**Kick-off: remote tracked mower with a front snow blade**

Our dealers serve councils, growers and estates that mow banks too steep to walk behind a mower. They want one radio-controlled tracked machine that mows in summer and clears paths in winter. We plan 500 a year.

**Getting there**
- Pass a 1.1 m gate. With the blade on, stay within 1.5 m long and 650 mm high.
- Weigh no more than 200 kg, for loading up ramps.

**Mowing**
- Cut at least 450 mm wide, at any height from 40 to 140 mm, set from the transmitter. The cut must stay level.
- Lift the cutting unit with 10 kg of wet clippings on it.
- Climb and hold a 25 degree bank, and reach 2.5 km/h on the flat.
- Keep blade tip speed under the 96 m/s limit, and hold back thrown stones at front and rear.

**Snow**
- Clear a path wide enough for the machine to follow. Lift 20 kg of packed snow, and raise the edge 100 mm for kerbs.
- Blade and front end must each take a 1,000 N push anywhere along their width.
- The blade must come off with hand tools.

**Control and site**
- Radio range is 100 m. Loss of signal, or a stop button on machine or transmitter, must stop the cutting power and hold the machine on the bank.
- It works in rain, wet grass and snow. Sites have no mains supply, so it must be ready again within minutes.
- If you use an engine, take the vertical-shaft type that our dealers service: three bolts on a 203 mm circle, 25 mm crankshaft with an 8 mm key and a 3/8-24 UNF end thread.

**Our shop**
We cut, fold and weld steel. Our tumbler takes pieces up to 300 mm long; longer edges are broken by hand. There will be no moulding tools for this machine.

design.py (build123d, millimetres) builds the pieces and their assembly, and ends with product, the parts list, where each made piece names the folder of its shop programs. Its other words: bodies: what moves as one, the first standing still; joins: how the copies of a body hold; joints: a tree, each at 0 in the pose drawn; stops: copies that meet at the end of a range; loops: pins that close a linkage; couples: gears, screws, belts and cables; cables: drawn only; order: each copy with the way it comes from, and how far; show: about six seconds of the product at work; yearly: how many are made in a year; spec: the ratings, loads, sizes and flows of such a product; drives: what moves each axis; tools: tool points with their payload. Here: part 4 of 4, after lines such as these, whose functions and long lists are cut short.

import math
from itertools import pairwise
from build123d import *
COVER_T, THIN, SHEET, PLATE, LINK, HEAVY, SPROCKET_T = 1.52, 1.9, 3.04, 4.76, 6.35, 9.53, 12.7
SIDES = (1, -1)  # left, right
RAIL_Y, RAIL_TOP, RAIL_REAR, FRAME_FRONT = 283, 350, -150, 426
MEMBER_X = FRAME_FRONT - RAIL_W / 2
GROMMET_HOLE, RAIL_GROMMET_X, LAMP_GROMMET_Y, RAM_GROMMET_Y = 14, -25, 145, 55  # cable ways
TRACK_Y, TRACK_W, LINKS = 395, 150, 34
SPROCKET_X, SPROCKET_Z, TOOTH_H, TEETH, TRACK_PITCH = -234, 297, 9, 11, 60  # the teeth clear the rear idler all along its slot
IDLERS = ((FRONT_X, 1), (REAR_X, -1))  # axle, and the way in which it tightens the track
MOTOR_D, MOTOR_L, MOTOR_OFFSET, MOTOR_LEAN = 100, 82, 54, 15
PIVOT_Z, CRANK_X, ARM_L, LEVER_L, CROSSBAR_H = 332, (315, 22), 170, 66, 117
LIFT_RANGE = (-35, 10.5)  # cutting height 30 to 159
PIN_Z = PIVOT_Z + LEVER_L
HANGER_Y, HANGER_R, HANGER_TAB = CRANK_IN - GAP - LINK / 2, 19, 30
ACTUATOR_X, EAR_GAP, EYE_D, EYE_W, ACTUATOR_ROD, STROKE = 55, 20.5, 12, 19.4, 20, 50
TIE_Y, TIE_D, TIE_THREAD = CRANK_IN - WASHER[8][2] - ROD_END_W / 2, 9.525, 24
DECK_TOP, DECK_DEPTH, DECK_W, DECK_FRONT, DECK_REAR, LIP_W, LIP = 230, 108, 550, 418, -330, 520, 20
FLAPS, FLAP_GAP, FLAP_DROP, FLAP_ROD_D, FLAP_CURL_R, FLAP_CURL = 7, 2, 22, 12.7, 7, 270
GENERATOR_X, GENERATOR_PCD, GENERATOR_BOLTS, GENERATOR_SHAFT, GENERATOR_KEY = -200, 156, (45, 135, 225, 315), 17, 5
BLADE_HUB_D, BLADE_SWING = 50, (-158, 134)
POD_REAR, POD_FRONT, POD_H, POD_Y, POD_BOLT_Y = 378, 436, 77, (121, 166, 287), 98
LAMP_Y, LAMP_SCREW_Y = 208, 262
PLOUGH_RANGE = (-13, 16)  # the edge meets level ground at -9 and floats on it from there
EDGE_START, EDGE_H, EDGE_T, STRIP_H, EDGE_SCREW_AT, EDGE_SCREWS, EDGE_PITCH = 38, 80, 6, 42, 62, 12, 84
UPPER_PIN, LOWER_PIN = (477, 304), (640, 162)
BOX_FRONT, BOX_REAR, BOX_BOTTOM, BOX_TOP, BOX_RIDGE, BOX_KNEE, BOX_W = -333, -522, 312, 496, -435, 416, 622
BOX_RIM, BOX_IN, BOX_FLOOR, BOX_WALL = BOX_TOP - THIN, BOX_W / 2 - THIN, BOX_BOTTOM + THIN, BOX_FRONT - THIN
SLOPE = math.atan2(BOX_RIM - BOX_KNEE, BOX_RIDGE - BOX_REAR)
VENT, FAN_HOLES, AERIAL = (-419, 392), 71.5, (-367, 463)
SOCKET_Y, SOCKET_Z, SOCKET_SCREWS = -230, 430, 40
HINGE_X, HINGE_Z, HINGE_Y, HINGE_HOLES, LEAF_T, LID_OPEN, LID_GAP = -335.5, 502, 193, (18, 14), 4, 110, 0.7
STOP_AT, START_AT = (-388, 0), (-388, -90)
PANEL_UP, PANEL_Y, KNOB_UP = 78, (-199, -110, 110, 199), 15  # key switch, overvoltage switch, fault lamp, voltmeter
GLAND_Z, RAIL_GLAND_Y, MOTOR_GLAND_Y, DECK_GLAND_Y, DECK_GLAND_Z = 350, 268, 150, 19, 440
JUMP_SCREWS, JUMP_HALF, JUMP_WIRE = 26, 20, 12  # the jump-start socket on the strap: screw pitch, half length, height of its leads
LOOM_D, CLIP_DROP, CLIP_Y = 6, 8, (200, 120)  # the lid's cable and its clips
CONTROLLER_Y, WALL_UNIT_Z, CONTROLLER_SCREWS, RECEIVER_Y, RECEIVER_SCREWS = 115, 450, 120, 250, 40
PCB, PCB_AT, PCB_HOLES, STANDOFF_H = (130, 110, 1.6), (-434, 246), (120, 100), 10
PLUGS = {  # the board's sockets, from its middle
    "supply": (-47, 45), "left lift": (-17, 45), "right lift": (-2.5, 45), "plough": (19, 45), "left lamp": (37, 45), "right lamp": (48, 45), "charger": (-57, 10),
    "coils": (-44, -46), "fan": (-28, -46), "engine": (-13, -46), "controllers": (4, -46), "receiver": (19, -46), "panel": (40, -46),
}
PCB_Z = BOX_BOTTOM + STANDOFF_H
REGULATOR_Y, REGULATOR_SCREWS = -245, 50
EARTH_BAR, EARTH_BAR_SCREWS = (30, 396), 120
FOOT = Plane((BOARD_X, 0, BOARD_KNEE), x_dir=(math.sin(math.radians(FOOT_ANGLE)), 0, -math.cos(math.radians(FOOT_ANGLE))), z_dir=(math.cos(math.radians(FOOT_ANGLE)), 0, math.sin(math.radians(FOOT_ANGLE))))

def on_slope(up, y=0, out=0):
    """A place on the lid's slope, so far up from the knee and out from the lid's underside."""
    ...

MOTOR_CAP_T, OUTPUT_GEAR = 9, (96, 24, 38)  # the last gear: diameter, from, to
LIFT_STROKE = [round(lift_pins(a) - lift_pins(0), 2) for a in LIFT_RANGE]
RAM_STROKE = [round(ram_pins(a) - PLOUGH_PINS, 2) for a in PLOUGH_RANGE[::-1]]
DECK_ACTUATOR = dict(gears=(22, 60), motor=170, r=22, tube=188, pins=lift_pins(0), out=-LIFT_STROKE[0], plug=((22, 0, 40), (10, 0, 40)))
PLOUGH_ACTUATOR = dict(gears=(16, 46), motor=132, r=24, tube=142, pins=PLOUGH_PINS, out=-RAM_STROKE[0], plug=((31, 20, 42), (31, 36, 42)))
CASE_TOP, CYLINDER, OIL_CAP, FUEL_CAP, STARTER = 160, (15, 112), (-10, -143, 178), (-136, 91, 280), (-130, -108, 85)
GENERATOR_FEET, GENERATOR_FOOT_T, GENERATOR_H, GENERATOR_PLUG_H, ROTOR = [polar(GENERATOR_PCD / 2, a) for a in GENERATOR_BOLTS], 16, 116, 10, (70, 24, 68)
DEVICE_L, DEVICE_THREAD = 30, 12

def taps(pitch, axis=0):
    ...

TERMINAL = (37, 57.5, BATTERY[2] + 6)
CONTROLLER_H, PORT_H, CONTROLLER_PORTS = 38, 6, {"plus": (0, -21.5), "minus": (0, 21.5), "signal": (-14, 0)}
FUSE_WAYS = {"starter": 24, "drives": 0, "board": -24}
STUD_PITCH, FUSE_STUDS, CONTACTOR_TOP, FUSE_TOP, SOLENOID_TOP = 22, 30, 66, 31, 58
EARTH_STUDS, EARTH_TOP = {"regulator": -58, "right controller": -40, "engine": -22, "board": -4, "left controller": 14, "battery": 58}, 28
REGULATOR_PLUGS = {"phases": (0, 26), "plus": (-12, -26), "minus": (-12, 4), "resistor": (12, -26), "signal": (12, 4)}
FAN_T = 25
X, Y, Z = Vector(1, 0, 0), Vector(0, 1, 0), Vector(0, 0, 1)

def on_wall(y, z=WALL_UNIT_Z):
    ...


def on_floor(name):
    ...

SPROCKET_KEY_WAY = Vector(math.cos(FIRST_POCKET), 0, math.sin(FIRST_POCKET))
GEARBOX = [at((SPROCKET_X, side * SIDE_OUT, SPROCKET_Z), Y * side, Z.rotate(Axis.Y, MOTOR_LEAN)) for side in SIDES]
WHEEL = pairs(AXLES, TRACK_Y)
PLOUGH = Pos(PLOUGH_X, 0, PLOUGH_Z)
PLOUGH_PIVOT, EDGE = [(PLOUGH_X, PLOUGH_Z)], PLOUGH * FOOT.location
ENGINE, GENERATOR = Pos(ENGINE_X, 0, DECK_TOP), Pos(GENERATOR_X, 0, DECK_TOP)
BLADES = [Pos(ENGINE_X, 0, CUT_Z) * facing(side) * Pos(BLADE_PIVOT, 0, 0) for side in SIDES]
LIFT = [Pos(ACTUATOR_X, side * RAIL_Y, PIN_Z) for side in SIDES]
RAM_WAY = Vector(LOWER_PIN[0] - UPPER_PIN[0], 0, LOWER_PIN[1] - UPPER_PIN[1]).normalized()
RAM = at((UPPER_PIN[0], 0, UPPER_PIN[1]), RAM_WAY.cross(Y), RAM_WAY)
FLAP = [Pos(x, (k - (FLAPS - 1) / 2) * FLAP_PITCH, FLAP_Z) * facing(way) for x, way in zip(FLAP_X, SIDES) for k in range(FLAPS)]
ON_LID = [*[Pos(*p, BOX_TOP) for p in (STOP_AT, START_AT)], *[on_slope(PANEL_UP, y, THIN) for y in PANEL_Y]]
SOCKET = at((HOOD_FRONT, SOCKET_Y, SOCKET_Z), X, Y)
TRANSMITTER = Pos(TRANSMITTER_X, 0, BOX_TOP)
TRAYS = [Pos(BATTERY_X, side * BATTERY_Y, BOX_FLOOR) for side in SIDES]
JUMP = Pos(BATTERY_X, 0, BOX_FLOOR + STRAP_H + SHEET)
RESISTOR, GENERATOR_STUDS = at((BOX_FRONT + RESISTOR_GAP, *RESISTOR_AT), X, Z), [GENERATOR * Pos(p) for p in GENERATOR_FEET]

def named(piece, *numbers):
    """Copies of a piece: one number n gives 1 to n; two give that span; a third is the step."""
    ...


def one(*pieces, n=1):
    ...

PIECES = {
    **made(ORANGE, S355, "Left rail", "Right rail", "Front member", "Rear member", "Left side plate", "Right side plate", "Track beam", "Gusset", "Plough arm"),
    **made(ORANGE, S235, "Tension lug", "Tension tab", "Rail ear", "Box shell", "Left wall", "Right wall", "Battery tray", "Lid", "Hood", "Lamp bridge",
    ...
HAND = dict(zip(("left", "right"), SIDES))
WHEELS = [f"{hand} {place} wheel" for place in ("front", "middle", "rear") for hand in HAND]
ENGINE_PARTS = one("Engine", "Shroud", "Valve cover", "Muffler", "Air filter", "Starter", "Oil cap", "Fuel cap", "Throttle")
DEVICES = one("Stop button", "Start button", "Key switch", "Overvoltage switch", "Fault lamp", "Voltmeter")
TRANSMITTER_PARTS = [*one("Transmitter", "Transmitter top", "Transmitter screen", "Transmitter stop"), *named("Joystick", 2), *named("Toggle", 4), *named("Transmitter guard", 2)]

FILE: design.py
BODIES = {
    "frame": one("Left rail"),
    **{name: [f"Wheel-{n}", f"Circlip-{n}", *named("Bearing outer ring", 2 * n - 1, 2 * n)] for n, name in enumerate(WHEELS, 1)},
    **{f"{hand} sprocket": [*one("Drive shaft", "Drive key", "Sprocket hub", "Sprocket", "Shaft washer", "Hub bolt", n=n), *named("Sprocket bolt", 4 * n - 3, 4 * n)] for n, hand in enumerate(HAND, 1)},
    "crank frame": ["Crossbar-1", *[c for piece in ("Crossbar plug", "Front crank", "Outer lever", "Long sleeve", "Front pivot bolt", "Pivot nut", "Hanger sleeve", "Hanger bolt", "Wide washer", "Lever sleeve", "Lever bolt", "Pin washer", "Rod end ball")
                                    for c in named(piece, 2)], *named("Pin nut", 5, 6), *named("Pivot washer", 3, 4)],
    **{f"{hand} rear crank": [*one("Rear crank", "Rear pivot bolt", "Tie bolt", n=n), *one("Long sleeve", "Pivot nut", "Hanger sleeve", "Hanger bolt", "Wide washer", "Pin washer", "Rod end ball", n=n + 2), f"Pin nut-{n + 6}"]
       for n, hand in enumerate(HAND, 1)},
    **{f"{hand} tie rod": [*one("Tie rod", "Rod end", "Jam nut", n=n), *one("Rod end", "Jam nut", n=n + 2)] for n, hand in enumerate(HAND, 1)},
    **{f"{hand} actuator": one("Lift drive", "Lift tube", n=n) for n, hand in enumerate(HAND, 1)},
    **{f"{hand} rod": one("Lift rod", n=n) for n, hand in enumerate(HAND, 1)},
    "deck": [*one("Deck", "Engine ring", "Generator", "Belt", "Belt guard"), *ENGINE_PARTS, *named("Hanger", 4), *named("Bush", 9, 12), *named("Flap rod", 3), *named("Flap bolt", 6), *named("Engine bolt", 3),
             *named("Deck rib", 2), *named("Generator washer", 4), *named("Generator bolt", 4), *named("Generator nut", 4), *named("Belt guard bolt", 4), *named("Belt guard nut", 4)],
    "cutter": [*one("Crankshaft", "Cutter key", "Engine pulley", "Blade hub", "Blade carrier", "Centre washer", "Centre screw"),
               *[c for piece in ("Dowel", "Blade sleeve", "Blade bolt", "Blade washer") for c in named(piece, 2)], *named("Pivot nut", 7, 8)],
    "generator rotor": one("Generator shaft", "Generator key", "Generator pulley", "Pulley washer", "Pulley bolt"),
    **{f"blade {n}": [f"Blade-{n}"] for n in (1, 2)},
    **{f"flap {n}": [f"Flap-{n}"] for n in range(1, 2 * FLAPS + 1)},
    "plough": [*one("Mouldboard", "Plough tube", "Edge rubber", "Edge strip"), *[c for piece in ("Plough arm", "Plough end", "Plough rib", "Plough ear") for c in named(piece, 2)], *named("Bush", 13, 14),
               *named("Edge screw", EDGE_SCREWS), *named("Edge nut", EDGE_SCREWS)],
    "plough actuator": one("Plough drive", "Plough cylinder"),
    "plough rod": [*one("Plough rod", "Float sleeve", "Float bolt"), *named("Wide washer", 5, 6), "Pin nut-4"],
    "lid": ["Lid-1", *named("Lid leaf", 2), *named("Hinge screw", 5, 8), *named("Hinge nut", 5, 8), *DEVICES, *named("Panel nut", 6), *named("Cable clip", 2)],
    "lid knob": one("Lid knob"),
    "transmitter": TRANSMITTER_PARTS,
}


def joint(name, on, point, axis, moves=None, kind="hinge", **more):
    return {"name": name, "type": kind, "on": on, "moves": moves or name, "at": list(point), "axis": list(axis), **more}


KNOB, KNOB_OFF = on_slope(KNOB_UP, 0, THIN), 11 * 360
KNOB_WAY = Vector(-math.sin(SLOPE), 0, math.cos(SLOPE))
# The idlers slide in their slots to tension the tracks, and the generator in its slots to tension the belt; both are bolted fast once set and are no joints here
JOINTS = [
    *[joint(f"{hand} sprocket", "frame", (SPROCKET_X, side * TRACK_Y, SPROCKET_Z), Y) for hand, side in HAND.items()],
    *[joint(name, "frame", place.position, Y) for name, place in zip(WHEELS, WHEEL)],
    joint("deck lift", "frame", (CRANK_X[0], 0, PIVOT_Z), Y, "crank frame", range=LIFT_RANGE, holds_by=one("Lift tube", "Lift rod")),
    joint("deck", "crank frame", (CRANK_X[0] - ARM_L, 0, PIVOT_Z), Y),
    *[joint(f"{hand} rear crank", "frame", (CRANK_X[1], side * RAIL_Y, PIVOT_Z), Y) for hand, side in HAND.items()],
    *[joint(f"{hand} tie rod", "crank frame", (CRANK_X[0], side * TIE_Y, PIN_Z), Y) for hand, side in HAND.items()],  # rod ends are ball joints
    *[joint(f"{hand} actuator", "frame", (ACTUATOR_X, side * RAIL_Y, PIN_Z), Y) for hand, side in HAND.items()],
    *[joint(f"{hand} rod", f"{hand} actuator", (ACTUATOR_X + DECK_ACTUATOR["tube"], side * RAIL_Y, PIN_Z), X, kind="slide", range=LIFT_STROKE) for hand, side in HAND.items()],
    joint("cutter", "deck", ENGINE.position, -Z),
    joint("generator rotor", "deck", GENERATOR.position, -Z),
    *[joint(f"blade {n}", "cutter", place.position, Z, range=BLADE_SWING) for n, place in enumerate(BLADES, 1)],
    *[joint(f"flap {n}", "deck", place.position, Y, slack=True) for n, place in enumerate(FLAP, 1)],
    joint("plough lift", "frame", PLOUGH.position, -Y, "plough", range=PLOUGH_RANGE, holds_by=one("Plough cylinder", "Plough rod")),
    joint("plough actuator", "frame", RAM.position, Y),
    joint("plough rod", "plough actuator", RAM.position + RAM_WAY * PLOUGH_ACTUATOR["tube"], RAM_WAY, kind="slide", range=RAM_STROKE),
    joint("lid knob", "frame", KNOB.position, KNOB_WAY, kind="screw", pitch=1, range=[0, KNOB_OFF], comes_out=True),
    joint("lid", "frame", (HINGE_X, 0, HINGE_Z), Y, range=[0, LID_OPEN], holds_by=one("Fixed leaf", "Lid leaf"), after={"lid knob": KNOB_OFF}),
    joint("transmitter", "frame", TRANSMITTER.position, Z, kind="slide", range=[0, 100], loose=True),  # it only lies there and is carried in use
]
LOOPS = [
    *[{"between": [f"{hand} rear crank", "deck"], "at": [CRANK_X[1] - ARM_L, side * HANGER_Y, PIVOT_Z], "axis": list(Y)} for hand, side in HAND.items()],
    *[{"between": [f"{hand} tie rod", f"{hand} rear crank"], "at": [CRANK_X[1], side * TIE_Y, PIN_Z], "axis": list(Y)} for hand, side in HAND.items()],
    *[{"between": [f"{hand} rod", "crank frame"], "at": [CRANK_X[0], side * RAIL_Y, PIN_Z], "axis": list(Y)} for hand, side in HAND.items()],
    {"between": ["plough rod", "plough"], "at": [LOWER_PIN[0], 0, LOWER_PIN[1]], "axis": list(Y)},  # the plough's weight keeps the pin at the end of its float slot
]

# ---- joins; all welds are MIG
SIDE_PARTS = [(n, hand.title()) for n, hand in enumerate(HAND, 1)]
WELDS = [
    *[pair for n, hand in SIDE_PARTS for pair in (
        (f"{hand} rail-1", "Front member-1"), (f"{hand} rail-1", f"{hand} side plate-1"), (f"{hand} side plate-1", "Rear member-1"), (f"{hand} side plate-1", f"Track beam-{n}"),
        (f"{hand} wall-1", "Box shell-1"), (f"Battery tray-{n}", "Box shell-1"), (f"{hand} side plate-1", "Box shell-1"),
        *[(f"Gusset-{k}", other) for k in (n, n + 2) for other in (f"{hand} side plate-1", f"Track beam-{n}")],
        *[(f"Tension lug-{k}", f"Track beam-{n}") for k in range(n, 9, 2)], *[(f"Rail ear-{k}", f"{hand} rail-1") for k in (2 * n - 1, 2 * n)],
        (f"Front crank-{n}", "Crossbar-1"), (f"Outer lever-{n}", "Crossbar-1"), (f"Bumper ear-{n}", "Bumper-1"), (f"Plough ear-{n}", "Plough tube-1"),
        *[(f"{piece}-{n}", other) for piece in ("Plough arm", "Plough end", "Plough rib") for other in one("Plough tube", "Mouldboard")])],
    ("Rear member-1", "Box shell-1"), ("Engine ring-1", "Deck-1"), *[(c, "Deck-1") for c in [*named("Hanger", 4), *named("Deck rib", 2)]],
]
BUSH_SEATS = [*one("Left rail", "Right rail") * 4, *named("Hanger", 4), *named("Plough arm", 2)]
JOINS = [
    *[[*pair, "weld"] for pair in WELDS],
    *[[f"Bush-{n}", seat, "press"] for n, seat in enumerate(BUSH_SEATS, 1)],
    *[[f"Bearing outer ring-{k}", f"Wheel-{(k + 1) // 2}", "press"] for k in range(1, 13)],
    *[[f"Circlip-{n}", f"Wheel-{n}", "snap"] for n in range(1, 7)],
    *[[c, "Blade hub-1", "press"] for c in named("Dowel", 2)],
    *[["Lid seal-1", wall, "glue"] for wall in one("Box shell", "Left wall", "Right wall")],
    *[[f"Grommet-{n}", tube, "snap"] for n, tube in enumerate(one("Left rail", "Right rail", *["Front member"] * 3), 1)],
    *[[c, f"{tube}-1", "press"] for tube in ("Crossbar", "Bumper") for c in named(f"{tube} plug", 2)],
    *[[f"Lens-{n}", f"{hand} lamp-1", "glue"] for n, hand in SIDE_PARTS],
    *[[c, "Box shell-1", "press"] for c in [*named("Standoff", 4), "Clinch nut-1"]],  # self-clinching
    *[[f"Rivet nut-{n}", tube, "crimp"] for n, tube in enumerate(one("Left rail", "Right rail", *["Front member"] * 2), 1)],
    *[[f"Edge trim-{n}", f"{hand} rail-1", "clamp"] for n, hand in SIDE_PARTS],
    *[[c, base, "glue"] for piece, base in (("Battery pad", "Battery strap-1"), ("Cable clip", "Lid-1")) for c in named(piece, 2)],
    *[[f"Tray liner-{k}", f"Battery tray-{(k + 3) // 4}", "glue"] for k in range(1, 9)],
]


# ---- order of assembly
def put(copies, way=None, travel=40, **more):
    return {"put": [copies] if isinstance(copies, str) else list(copies), **({"from": list(way), "travel": travel} if way else {}), **more}


def moves(*steps):
    return [list(step) for step in steps]


def group(name, *steps):
    return {"group": name, "steps": list(steps)}


def both(copies, outward=1, travel=40):
    """Copies that alternate left and right come in from their own side (1), or from the middle (-1)."""
    return [put(copies[k::2], Y * side * outward, travel) for k, side in enumerate(SIDES)]


def wheel_steps(n):
    out, rings = Y * SIDES[(n - 1) % 2], lambda k: one("Bearing inner ring", "Bearing outer ring", n=k)
    return [group(f"wheel {n}", put(f"Wheel-{n}"), put(rings(2 * n - 1), out, 60), put(f"Axle-{n}", out, 90), put(rings(2 * n), out, 60), put(f"Circlip-{n}", out),
                  put(f"Wheel spacer-{2 * n - 1}", -out), put(f"Wheel spacer-{2 * n}", out)), put(f"@wheel {n}", -Z, 140)]


def tensioner_steps(n):
    way = X * IDLERS[(n - 1) // 2 % 2][1]
    return [group(f"tensioner {n}", put(f"Tension tab-{n}"), put(f"Tension screw-{n}", way, 140), put(f"Tension nut-{n}", -way, 140), put(f"Tension nut-{n + 8}", -way, 80)),
            put(f"@tensioner {n}", way, 70), put(f"Tension nut-{n + 16}", -way, 65)]


def side_steps(n, hand):
    """Gearmotor, sprocket, track and guard."""
    out = Y * SIDES[n - 1]
    return [put(one("Track motor", "Motor end", "Drive shaft", n=n), out, 260), put(named("Gearbox bolt", n, 8, 2), path=moves(-out * 115, X * 12, Z * 280)), put(f"Drive key-{n}", SPROCKET_KEY_WAY, 10),
            group(f"sprocket {n}", put(f"Sprocket hub-{n}"), put(f"Sprocket-{n}", out), put(named("Sprocket bolt", 4 * n - 3, 4 * n), out)),
            put(f"@sprocket {n}", out, 120), put(f"Shaft washer-{n}", out), put(f"Hub bolt-{n}", out),
            put(f"Track-{n}", in_place="wound"),  # levered on with both idlers slid in, then tensioned
            put(f"{hand} guard-1", out, 80), put(named("Guard bolt", 2 * n - 1, 2 * n), Z, 24), put(named("Guard nut", 2 * n - 1, 2 * n), -Z, 15)]


def tie_rod_steps(n):
    ends = lambda k: one("Rod end", "Rod end ball", n=k)
    return [group(f"tie rod {n}", put(f"Tie rod-{n}"), put(f"Jam nut-{n}", X), put(f"Jam nut-{n + 2}", -X), put(ends(n), X), put(ends(n + 2), -X)), put(f"@tie rod {n}", -Y * SIDES[n - 1], 28)]


EDGE_WAY = FOOT.z_dir
ORDER = [
    put("Front member-1"), put(one("Left rail", "Right rail"), -X, 60), put(one("Left side plate", "Right side plate"), -Z, 100), put("Rear member-1", -X, 60),
    *both(named("Track beam", 2)), put(named("Gusset", 4), Z), *both(named("Tension lug", 4)), *both(named("Tension lug", 5, 8), -1), put(named("Rail ear", 4), Z),
    group("box", put("Box shell-1"), put(named("Standoff", 4), -Z, 15), put("Clinch nut-1", path=moves(-KNOB_WAY * 8, X * 30, Z * 120)), put(named("Battery tray", 2), Z, 200), *both(one("Left wall", "Right wall"))), put("@box", -X, 120),
    *both(named("Bush", 4)), *both(named("Bush", 5, 8), -1), put(named("Rivet nut", 4), Z, 20), put(named("Edge trim", 2), -X, 12),
    put(named("Member sleeve", 4), -X), put(named("Grommet", 4), Z, 12), put("Grommet-5", -Z, 12),
    *[step for n in range(1, 7) for step in wheel_steps(n)], *[step for n in range(1, 9) for step in tensioner_steps(n)],
    *both(named("Axle washer", 2)), *both(named("Axle bolt", 6), 1, 140), *both(named("Axle washer", 3, 4), -1), *both(named("Axle nut", 6), -1),
    put("Earth bar-1", path=moves(-X * 50, Z * 120)), put([*named("Unit screw", 15, 16), "Earth bolt-1"], X, 15), put(named("Resistor spacer", 2), X), put("Braking resistor-1", X), put(named("Resistor screw", 2), X, 28), put(named("Resistor nut", 2), -X, 15),
    *both(named("Plough bracket", 2), 1, 20), *both(named("Bracket bolt", 4), -1), *both(named("Bracket nut", 4), 1, 18),
    *[step for n in (1, 2) for step in (group(f"actuator {n}", put(one("Lift drive", "Lift tube", "Lift rod", n=n)), put(one("Ear sleeve", "Lever sleeve", n=n), Y, 50)), put(f"@actuator {n}", Z, 60))],
    *both(named("Ear bolt", 2), -1, 45), *both(named("Pin nut", 2), 1, 20),
    group("crank frame", put("Crossbar-1"), *both(named("Front crank", 2), 1, 80), *both(named("Outer lever", 2)), *both(named("Crossbar plug", 2))),
    *both(named("Long sleeve", 4), 1, 50), put("@crank frame", path=moves(Z * 60, X * 130, Z * 60)), *both(named("Pivot washer", 3, 4)), *both(named("Front pivot bolt", 2), 1, 90), *both(named("Pivot nut", 2), -1),
    *both(named("Rear crank", 2), -1), *both(named("Rear pivot bolt", 2), 1, 80), *both(named("Pivot nut", 3, 4), -1),
    group("blade hub", put("Blade hub-1"), put(named("Dowel", 2), -Z, 20)),
    group("cutter bar", put("Blade carrier-1"), put(named("Blade", 2), -Z), put(named("Blade sleeve", 2), -Z), put(named("Blade bolt", 2), -Z), put(named("Blade washer", 2), Z), put(named("Pivot nut", 7, 8), Z)),
    *[group(f"flaps {n}", put(f"Flap rod-{n}"), put(named("Flap", FLAPS * n - FLAPS + 1, FLAPS * n), Y, 560)) for n in (1, 2)],
    group("deck", put("Deck-1"), put("Engine ring-1", -Z), put("Deck rib-1", -Z, 110), put("Deck rib-2", Z), put(named("Hanger", 4), Z), *both(named("Bush", 9, 12)), *both(named("Hanger sleeve", 4), -1),
          put(one("Generator", "Generator shaft"), Z, 200), put(named("Generator bolt", 4), -Z), put(named("Generator washer", 4), Z, 140), put(named("Generator nut", 4), Z, 140),
          put([*ENGINE_PARTS, "Crankshaft-1"], Z, 240), put(named("Engine bolt", 3), -Z),
          put(one("Cutter key", "Generator key"), X, 12), put(one("Engine pulley", "Generator pulley"), -Z, 90), put("Pulley washer-1", -Z), put("Pulley bolt-1", -Z),
          put("Belt-1", in_place="wound"),  # laid on slack, then tightened by sliding the generator
          put("Belt guard-1", -Z, 110), put(named("Belt guard bolt", 4), -Z), put(named("Belt guard nut", 4), Z, 15),
          put("@blade hub", -Z, 70), put("@cutter bar", -Z), put("Centre washer-1", -Z), put("Centre screw-1", -Z, 50),
          put(["@flaps 1"], -Z, 110), put(["@flaps 2"], -Z, 110), put("Flap rod-3", -Z, 60), *both(named("Flap bolt", 6))),
    put("@deck", -Z, 540), *both(named("Wide washer", 4), -1, 15), *both(named("Hanger bolt", 4), -1, 25),
    *both(named("Lever bolt", 2), 1, 90), *both(named("Tie bolt", 2), 1, 40),
    *both(named("Pin washer", 4), -1, 28), *tie_rod_steps(1), *tie_rod_steps(2), *both(named("Pin nut", 5, 8), -1, 20),
    put(named("Hood post", 2), Z), put(named("Post bolt", 2), path=moves(Z * 22, X * 30, Z * 160)),
    put(named("Gland", 6), path=moves(X * 75, Z * 200)), put(named("Gland nut", 6), path=moves(-X * 14, Z * 200)),
    *[step for n, hand in SIDE_PARTS for step in side_steps(n, hand)],
    put("Fuse-1", Z, 200), put("Relay board-1", Z, 200), put(named("Pillar", 4), Z, 200),
    put("Fan-1", Y, 15), put(named("Fan screw", 4), -Y), put(named("Fan nut", 4), Y, 12), put(one("Contactor", "Solenoid"), Z, 200), put("Aerial-1", -Y, 20), put("Aerial nut-1", Y, 14),
    put(named("Tray liner", 8), Z, 200), put(named("Battery", 2), Z, 200), group("strap", put("Battery strap-1"), put(named("Battery pad", 2), -Z), put("Jump socket-1", Z), put(named("Unit screw", 17, 18), -Z, 15)), put("@strap", Z, 200), put(named("Strap bolt", 2), Z, 20), put(named("Strap nut", 2), -Z, 15),
    put("Board cover-1", path=moves(Z * 20, X * 4 - Y * 4, Z * 180)), put(named("Board screw", 4), Z, 200),
    put([*named("Motor controller", 2), *one("Receiver", "Regulator")], Z, 100), put(named("Unit screw", 6), -Z, 15), put(named("Unit screw", 7, 14), path=moves(X * 70, Z * 80)), put("Lid seal-1", Z),
    group("hood", put("Hood-1"), put("Charging socket-1", X), put(named("Socket screw", 2), X), put(named("Socket nut", 2), -X, 25)),
    put("@hood", Z, 120), put(named("Hood screw", 4), Z, 20), *[put(named("Hood nut", n, 4, 2), path=moves(-Z * 28, -X * 24, Y * side * 120)) for n, side in enumerate(SIDES, 1)],
    group("lid", put("Lid-1"), *[put(one("Fixed leaf", "Lid leaf", n=n), Z) for n in (1, 2)], put(named("Hinge screw", 5, 8), Z), put(named("Hinge nut", 5, 8), -Z),
          put(DEVICES[:2], Z), put(DEVICES[2:], KNOB_WAY), put(named("Panel nut", 2), -Z), put(named("Panel nut", 3, 6), -KNOB_WAY), put(named("Cable clip", 2), -Z)),
    put("@lid", Z, 100), put(named("Hinge screw", 4), Z, 20), put(named("Hinge nut", 4), -Z, 15), put("Lid knob-1", KNOB_WAY, 20),
    *[put(["Left lamp-1" if n == 1 else "Right lamp-1", f"Lens-{n}"], Z, 70) for n in (1, 2)], put(named("Lamp bolt", 2), Z, 25),
    put(named("Pod sleeve", 2), Z, 70), put("Lamp bridge-1", path=moves(X * 16, Z * 100)), put(named("Pod washer", 2), Z), put(named("Pod bolt", 2), Z, 90), put(named("Pod nut", 2), -Z, 20),
    group("bumper", put("Bumper-1"), put(named("Bumper ear", 2), X), put(named("Bumper sleeve", 4), -X), put(named("Bumper plug", 2), -X)), put("@bumper", X, 140),
    put(named("Bumper washer", 4), X), put(named("Bumper bolt", 4), X, 90), put(named("Bumper nut", 4), -X, 24),
    group("plough", put("Plough tube-1"), *both(named("Plough end", 2)), put("Mouldboard-1", X), put(named("Plough arm", 2), -X, 80), put(named("Plough rib", 2), -X, 80), put(named("Plough ear", 2), -X, 80),
          *both(named("Bush", 13, 14)), *both(named("Short sleeve", 2), -1), put("Edge rubber-1", EDGE_WAY), put("Edge strip-1", EDGE_WAY),
          put(named("Edge screw", EDGE_SCREWS), EDGE_WAY), put(named("Edge nut", EDGE_SCREWS), -EDGE_WAY, 15)),
    put("@plough", X, 80), *both(named("Plough bolt", 2)), *both(named("Pivot washer", 2), -1, 25), *both(named("Pivot nut", 5, 6), -1, 25),
    group("ram", put(one("Plough drive", "Plough cylinder", "Plough rod")), put("Ear sleeve-3", Y)), put("@ram", path=moves(-X * 2 - Z * 45, Y * 120)),
    put("Float sleeve-1", Y), put("Wide washer-5", -Y), put("Wide washer-6", Y), put(["Ear bolt-3", "Float bolt-1"], -Y, 55), put(named("Pin nut", 3, 4), Y, 20), put(TRANSMITTER_PARTS, Z, 80),
]

# ---- cables
def cable(d, colour, *corners):
    """A cable laid through corners, which are rounded: points on the frame, or (body, point)."""
    bodies, points = zip(*[(c[0], Vector(c[1])) if isinstance(next(iter(c)), str) else ("frame", Vector(c)) for c in corners])
    legs = [b - a for a, b in pairwise(points)]
    wish = [0, *[3.5 * d * math.tan(math.radians(a.get_angle(b)) / 2) for a, b in pairwise(legs)], 0]
    fit = [min(1, (leg.length - 1) / max(wish[k] + wish[k + 1], 1)) for k, leg in enumerate(legs)]
    reach = [0, *[wish[k] * min(fit[k - 1], fit[k]) for k in range(1, len(legs))], 0]
    tidy = lambda vector: [round(v, 3) + 0 for v in vector]
    ends = lambda k, way: ([bodies[k], tidy(points[k] + way * reach[k]), tidy(way)], [bodies[k + 1], tidy(points[k + 1] - way * reach[k + 1]), tidy(way)])
    return {"d": d, "finish": f"{colour} rubber", "through": [end for k, leg in enumerate(legs) for end in ends(k, leg.normalized())]}


def on(place, *point):
    return (place * Pos(*point)).position


def rising(point, z):
    """A terminal, and the corner above it."""
    return [point, (point.X, point.Y, z)]


def behind(point, lead):
    """The corner behind a terminal on the front wall, and that terminal."""
    return [point - X * lead, point]


def plug(name, z):
    """The mouth of a socket on the board, and the corner above it. The power sockets are the taller."""
    x, y = PLUGS[name]
    return rising(Vector(PCB_AT) + Vector(x, y, PCB_Z + PCB[2] + (10 if y > 0 else 6.5)), z)


def earth(name, lead):
    """A stud on the earth bar, and the corner behind it."""
    return behind(on(on_wall(*EARTH_BAR), 0, EARTH_STUDS[name], EARTH_TOP), lead)[::-1]


def through_gland(y, z, inside=20, outside=22):
    return [(BOX_FRONT - 11 - inside, y, z), (BOX_FRONT + 23 + outside, y, z)]


def controller_port(side, name, lead):
    return behind(on(on_wall(side * CONTROLLER_Y), *CONTROLLER_PORTS[name], CONTROLLER_H + PORT_H), lead)


def to_rail_gland(side, name, dy, dz):
    """From the board to a rail gland and through it; those for the right cross the box on its floor."""
    y, z = side * (RAIL_GLAND_Y + dy), GLAND_Z + dz
    over = OVER_BOARD[name]
    if side > 0:
        return [*plug(name, over), *through_gland(y, z, 16, 24 + dz)]
    x = CROSSINGS[name]
    return [*plug(name, over), (x, 225, over), (x, 180, BOX_FLOOR + 3), (x, -210, BOX_FLOOR + 3), *through_gland(y, z, BOX_FRONT + 8 - x, 24 + dz)]


def along_rail(side, name, lane, dy, dz):
    """On from the gland, under the track motor and into the rail's open end."""
    return [*to_rail_gland(side, name, dy, dz), (dz - 280, side * lane, 290), (-185, side * lane, 290), (RAIL_REAR - 8, side * lane, RAIL_LANE_Z)]


def device_back(k, way):
    """The side of a lid device's terminal block."""
    return ("lid", on(ON_LID[k], 0, way * 10, 5 - DEVICE_L))


MINUS, MID_LEFT, MID_RIGHT, PLUS = [on(tray, TERMINAL[0], way * TERMINAL[1], THIN + TERMINAL[2]) for tray in TRAYS for way in SIDES]
FUSE_OUT, FUSE_IN = [{way: on(on_floor("Fuse"), x, y, FUSE_TOP) for way, y in FUSE_WAYS.items()} for x, _ in taps(FUSE_STUDS)]
MAIN_OUT, MAIN_IN = [on(on_floor("Contactor"), x, y, CONTACTOR_TOP) for x, y in taps(STUD_PITCH, 1)]
CRANK_TO, CRANK_FROM = [on(on_floor("Solenoid"), x, y, SOLENOID_TOP) for x, y in taps(STUD_PITCH, 1)]
REGULATOR_PORTS = {name: on(on_wall(REGULATOR_Y), x, y, 28) for name, (x, y) in REGULATOR_PLUGS.items()}
RAM_INLET, LIFT_INLET = on(RAM, *PLOUGH_ACTUATOR["plug"][1]), [on(place, *DECK_ACTUATOR["plug"][1]) for place in LIFT]
MOTOR_INLET = [on(place, MOTOR_OFFSET, 0, MOTOR_CAP_T - MOTOR_L - 20) for place in GEARBOX]
CROSSINGS = {"right lamp": -348, "charger": -356, "right lift": -364}
OVER_BOARD = {"left lift": 377, "right lift": 360, "charger": 366, "plough": 366, "left lamp": 360, "right lamp": 372}
BACK_LANE_X, RAIL_LANE_Z, RAM_LANE, LAMP_LANE, OVER_BATTERIES = -508, 299, RAIL_Y - 11, RAIL_Y - 5.5, 440
POWER_CABLES = [
    cable(6, "red", *rising(MID_LEFT, OVER_BATTERIES), *rising(MID_RIGHT, OVER_BATTERIES)[::-1]),
    *[cable(6, colour, *rising(pole, 441), on(JUMP, 0, side * 90, JUMP_WIRE), on(JUMP, 0, side * JUMP_HALF, JUMP_WIRE)) for side, colour, pole in ((1, "black", MINUS), (-1, "red", PLUS))],
    cable(6, "red", *rising(PLUS, 443), *rising(FUSE_IN["drives"], 408)[::-1]),
    cable(6, "red", *rising(FUSE_OUT["drives"], 402), *rising(MAIN_IN, 402)[::-1]),
    cable(6, "red", *rising(MAIN_OUT, 454), *controller_port(-1, "plus", 39)),
    cable(6, "red", MAIN_OUT, (-428, -232, 473), (-420, 60, 473), *controller_port(1, "plus", 40)),
    cable(6, "black", *rising(MINUS, 440), (-410, 96, 440), (-388, 88, 428), *earth("battery", 25)[::-1]),
    cable(6, "black", *earth("left controller", 24), (-388, 50, 452), (-412, 100, 456), *controller_port(1, "minus", 33)),
    cable(6, "black", *earth("right controller", 26), (-392, -48, 424), (-412, -68, 450), *controller_port(-1, "minus", 33)),
    cable(6, "red", MAIN_IN, *behind(REGULATOR_PORTS["plus"], 42)),
    cable(6, "black", *earth("regulator", 22), (-385, -175, 384), (-395, -232, 404), *behind(REGULATOR_PORTS["minus"], 32)),
    cable(3, "black", *earth("battery", 14), (-377, 70, 378), (-377, -225, 378), (-390, -241, 420), *behind(REGULATOR_PORTS["signal"], 27)),  # the shunt's pair
    cable(6, "black", *behind(REGULATOR_PORTS["resistor"], 24)[::-1], (-380, -262, 400), *through_gland(3.5 - RAIL_GLAND_Y, GLAND_Z - 3.5, 30, 12),
          (-298, -294, 368), on(RESISTOR, -15, 126, 18), on(RESISTOR, -15, 100, 18)),
    cable(4, "red", *rising(FUSE_OUT["board"], 372), (BACK_LANE_X, -258, 372), (BACK_LANE_X, 164, 360), (-481, 196, 360), *plug("supply", 360)[::-1]),
    cable(4, "black", *earth("board", 20), (-383, 170, 358), (-420, 212, 358), (-470, 262, 352), *plug("supply", 352)[::-1]),
    cable(6, "black", *to_rail_gland(-1, "charger", -3.5, 3.5), (-240, SOCKET_Y, SOCKET_Z), on(SOCKET, 0, 0, -20)),
    *[cable(12, "black", on(on_wall(side * CONTROLLER_Y), -30, 0, 26), *through_gland(side * MOTOR_GLAND_Y, GLAND_Z, 56)[:1], (inlet.X, side * MOTOR_GLAND_Y, GLAND_Z), inlet) for side, inlet in zip(SIDES, MOTOR_INLET)],
]

DECK_CABLES = [  # each but the first, which stays in the box, hangs in a loose loop that follows the deck; drawn as one fixed curve
    cable(6, "red", *rising(FUSE_OUT["starter"], 395), *rising(CRANK_FROM, 395)[::-1]),
    cable(6, "red", *rising(CRANK_TO, 402), (-380, -175, 408), (-384, -DECK_GLAND_Y - 4.5, 402), *through_gland(-DECK_GLAND_Y - 4.5, DECK_GLAND_Z, 40, 42),
          (-268, -130, 440), (-200, -160, 430), ("deck", (-195, STARTER[1], 340)), ("deck", on(ENGINE, STARTER[0] - 27, STARTER[1], 340 - DECK_TOP))),
    cable(6, "black", *earth("engine", 26), *through_gland(DECK_GLAND_Y + 3, DECK_GLAND_Z, 45, 30), (-280, 130, 440), (-200, 160, 420), ("deck", (-150, 110, 340)), ("deck", (-110, 40, 360)), ("deck", on(ENGINE, -76, 36, 130))),
    cable(10, "black", *behind(REGULATOR_PORTS["phases"], 40)[::-1], (-405, -150, 470), (-407, -90, 462), *through_gland(-DECK_GLAND_Y + 3.5, DECK_GLAND_Z, 52, 60),
          (-250, 105, 450), (-170, 95, 440), ("deck", (GENERATOR_X, 0, 410)), ("deck", on(GENERATOR, 0, 0, GENERATOR_H + GENERATOR_PLUG_H))),
    cable(4, "black", *plug("engine", 354), (-418, 174, 354), (-393, 166, 410), (-393, DECK_GLAND_Y - 4, 414), *through_gland(DECK_GLAND_Y - 4, DECK_GLAND_Z + 2, 49, 20), (-290, 140, 455), (-195, 170, 435), ("deck", (-140, 115, 360)),
          ("deck", (-105, 18, 376)), ("deck", on(ENGINE, -92, 18, 146))),
]
FRONT_CABLES = [
    *[cable(5, "black", *along_rail(side, f"{hand} lift", RAIL_Y, 3.5, 3.5), (RAIL_GROMMET_X, side * RAIL_Y, RAIL_LANE_Z), (RAIL_GROMMET_X, side * RAIL_Y, inlet.Z - 25), (f"{hand} actuator", inlet - X * 30), (f"{hand} actuator", inlet))
      for (hand, side), inlet in zip(HAND.items(), LIFT_INLET)],
    *[cable(5, "black", *along_rail(side, f"{hand} lamp", LAMP_LANE, 3.5, -3.5), (MEMBER_X + 4, side * LAMP_LANE, RAIL_LANE_Z), (MEMBER_X, side * LAMP_GROMMET_Y, RAIL_LANE_Z),
            (MEMBER_X, side * LAMP_GROMMET_Y, RAIL_TOP + 30), (MEMBER_X, side * (LAMP_Y - 42), RAIL_TOP + 30)) for hand, side in HAND.items()],
    cable(5, "black", *along_rail(1, "plough", RAM_LANE, -3.5, -3.5), (MEMBER_X - 4, RAM_LANE, RAIL_LANE_Z), (MEMBER_X - 10, POD_BOLT_Y, 311), (MEMBER_X, RAM_GROMMET_Y, 311),
          (MEMBER_X, RAM_GROMMET_Y, 267), (490, RAM_GROMMET_Y + 10, 267), ("plough actuator", RAM_INLET + Y * 30), ("plough actuator", RAM_INLET)),
]
SIGNAL_CABLES = [
    cable(3, "black", *plug("coils", 345), (BACK_LANE_X, 170, 345), (BACK_LANE_X, -290, 345), (-418, -298, 340), on(on_floor("Contactor"), 0, -21, 340 - BOX_FLOOR)),
    cable(3, "black", *plug("coils", 352), (BACK_LANE_X + 4, 168, 352), (BACK_LANE_X + 4, -192, 355), (-448, -197, 337), on(on_floor("Solenoid"), -18, 0, 337 - BOX_FLOOR)),
    cable(3, "black", *plug("coils", 349), (BACK_LANE_X - 5, 172, 349), (BACK_LANE_X - 5, -200, 385), (-440, -241, 462), *behind(REGULATOR_PORTS["signal"], 30)),
    cable(3, "black", *plug("fan", 345), (-389, 180, 330), (-389, -270, 330), (-389, -270, 410), (-389, FAN_T - BOX_IN, 420)),
    *[cable(3, "black", *plug("controllers", 347 + 2 * side), (-392, 172, 347 + 2 * side), (-392, side * CONTROLLER_Y, 372 + 4 * side), *controller_port(side, "signal", 13)) for side in SIDES],
    cable(3, "black", *plug("receiver", 350), (-415, 178, 350), (-415, 178, 420), *behind(on(on_wall(RECEIVER_Y), -8, -12, 20), 40)),
    cable(3, "black", *behind(on(on_wall(RECEIVER_Y), 8, 12, 20), 12)[::-1], (AERIAL[0], 250, 486), (AERIAL[0], -262, 486), (AERIAL[0], -280, AERIAL[1]), (AERIAL[0], 12 - BOX_W / 2, AERIAL[1])),
    cable(LOOM_D, "black", *plug("panel", 354), (-404, 168, 362), (-404, 176, 410), (STOP_AT[0], 285, 425), (STOP_AT[0], 285, 472), *[("lid", (STOP_AT[0], y, BOX_RIM - CLIP_DROP)) for y in (245, 90)], ("lid", device_back(0, 1)[1] + Y * 45), device_back(0, 1)),
    cable(4, "black", device_back(5, -1), device_back(4, 1)),
    cable(4, "black", device_back(4, -1), ("lid", device_back(4, -1)[1] - Y * 25), ("lid", device_back(0, 1)[1] + Y * 25), device_back(0, 1)),
    cable(4, "black", device_back(0, -1), device_back(1, 1)),
    cable(4, "black", device_back(0, -1), ("lid", device_back(0, -1)[1] - Y * 25), ("lid", device_back(3, 1)[1] + Y * 25), device_back(3, 1)),
    cable(4, "black", device_back(3, -1), device_back(2, 1)),
]

product = {
    "name": "Remote tracked slope mower with front plough",
    "yearly": 500,
    "pieces": PIECES,
    "bodies": BODIES,
    "joins": JOINS,
    "joints": JOINTS,
    "loops": LOOPS,
    "stops": [{"joint": "lid", "at": 0, "between": ["Lid-1", "Box shell-1"]}, {"joint": "lid", "at": LID_OPEN, "between": ["Lid leaf-1", "Fixed leaf-1"]}],
    "couples": [
        *[{"follows": name, "drive": f"{name.split()[0]} sprocket", "between": [f"Wheel-{n}", f"Sprocket-{2 - n % 2}"], "belt": f"Track-{2 - n % 2}"} for n, name in enumerate(WHEELS, 1)],
        {"follows": "generator rotor", "drive": "cutter", "between": ["Generator pulley-1", "Engine pulley-1"], "belt": "Belt-1"},
    ],
    "drives": [
        *[{"joint": f"{hand} sprocket", "by": one("Track motor", "Drive shaft", n=n), "rated": 54, "peak": 100, "speed": 428, "brake": True} for n, hand in enumerate(HAND, 1)],
        # The actuators have no brake: their screws lock themselves
        *[{"joint": f"{hand} rod", "by": one("Lift tube", "Lift rod", n=n), "rated": 1500, "peak": 2000, "speed": 8, "brake": True} for n, hand in enumerate(HAND, 1)],
        {"joint": "plough rod", "by": one("Plough cylinder", "Plough rod"), "rated": 3000, "peak": 4000, "speed": 5, "brake": True},
        {"joint": "cutter", "by": one("Engine", "Crankshaft"), "rated": 13, "peak": 15, "speed": 16800, "brake": True},
    ],
    "tools": [{"on": "Edge strip-1", "at": list((EDGE * Pos(EDGE_SCREW_AT, 0, EDGE_T + PLATE)).position), "payload_kg": 20}],
    # Rails. 24 V: two 12 V 12 Ah blocks in series, with nothing on their middle. Drives and regulator: 100 A fuse, 10 mm2. Starter, 45 A: 60 A fuse, 10 mm2. Board: 30 A fuse, 2.5 mm2, then its own 15 A fuse.
    #   Each return has a stud on the earth bar. DRIVE, 24 V 9.5 A: master relay K9. KEY, 24 V 2.5 A: 3 A fuse on the board, key switch. RUN, 24 V 2 A: stop button. 5 V 0.1 A: converter on the board.
    # Generator, 28 V 54 A: three phases to the regulator, which reads the earth bar's shunt and holds the blocks' charge to 3.6 A.
    #   Beyond that, above 28.8 V, or while the overvoltage switch is held, its chopper feeds the braking resistor: 400 W, as the motors return down a bank of 30 degrees.
    #   At rest that switch earths the chopper's input; held, it lets the board pull the input up to 5 V. With the key off the input stays low.
    # Track motors, 22 A rated and held to 43 A each: contactor, 10 mm2 pair, controller, one cable with phases, Hall sensors and brake. The board sends each controller its command.
    # Lift actuators and plough actuator, 2.5 A each, limit switches inside: DRIVE, 16 A reversing relays K1 to K4, 2 x 0.75 mm2 through the rails. A 10 milliohm shunt and its amplifier, 0.2 V an ampere, tell the board when one stalls.
    # Lamps, 0.5 A each: DRIVE, K5, through the rails. Charging socket, 28 V 3 A: behind the board's 15 A fuse. Jump socket: 10 mm2, straight to the blocks, as the starter pack has its own fuse. Fan and voltmeter: KEY.
    # Starter: K6, solenoid, its lead and the engine earth. Ignition: earthed by K8 at rest. Fuel valve, 0.3 A: open only while K7 feeds it, so that a broken lead stops the engine too. Flywheel brake, 1 A: DRIVE holds it off, and its cut-out earths the ignition while it grips.
    # Receiver: 5 V and SBUS from the board, coaxial lead to the aerial. Key, stop, start, overvoltage switch, fault lamp and voltmeter: one 8-core loom to the lid.
    # Either stop button, the key or a lost signal drops K7, and with it contactor, K9 and fuel valve, and drops K8: the brakes close, the actuators lose their supply and the engine stops.
    # The deck's leads part at the plugs and studs of engine and generator. Those through the rails are drawn in with bare crimps, and get their plugs afterwards.
    "cables": [*POWER_CABLES, *DECK_CABLES, *FRONT_CABLES, *SIGNAL_CABLES],
    "order": ORDER,
    "show": [
        {"move": {"plough lift": 15}, "seconds": 0.8},
        {"move": {"deck lift": -32, "cutter": 720}, "seconds": 1.2},
        {"move": {"left sprocket": 360, "right sprocket": 360, "cutter": 2160}, "seconds": 1.5, "steady": True},
        {"move": {"left sprocket": 180, "right sprocket": 540, "cutter": 2880}, "seconds": 0.8, "steady": True},
        {"move": {"deck lift": 9, "plough lift": -9}, "seconds": 1.2},
        {"move": {"left sprocket": 360, "right sprocket": 720}, "seconds": 0.8, "steady": True},
    ],
    "spec": {
        "grams": 155000,
        "size": [1300, 976, 580], "volts": 24, "watts": 1300, "hot": {"Muffler-1": 250},
        "mates": [["Deck-1", "PCD 203"]],
        # 10 kg of wet clippings on the deck, 20 kg of snow on the plough
        "work": [{"drive": "left rod", "by": "motor", "out": "deck lift", "travel": LIFT_RANGE[1] - LIFT_RANGE[0], "newtons": 17000, "rated": 1500},
                 {"drive": "plough rod", "by": "motor", "out": "plough lift", "travel": PLOUGH_RANGE[1] - PLOUGH_RANGE[0], "newtons": 55000, "rated": 3000}],
        "loads": [{"on": "Mouldboard-1", "newtons": 1000, "way": [-1, 0, 0]}, {"on": "Bumper-1", "newtons": 1000, "way": [-1, 0, 0]},  # the tracks' pull on dry ground
                  *[{"joint": f"{hand} sprocket", "newton_metres": 100} for hand in HAND]],
    },
}
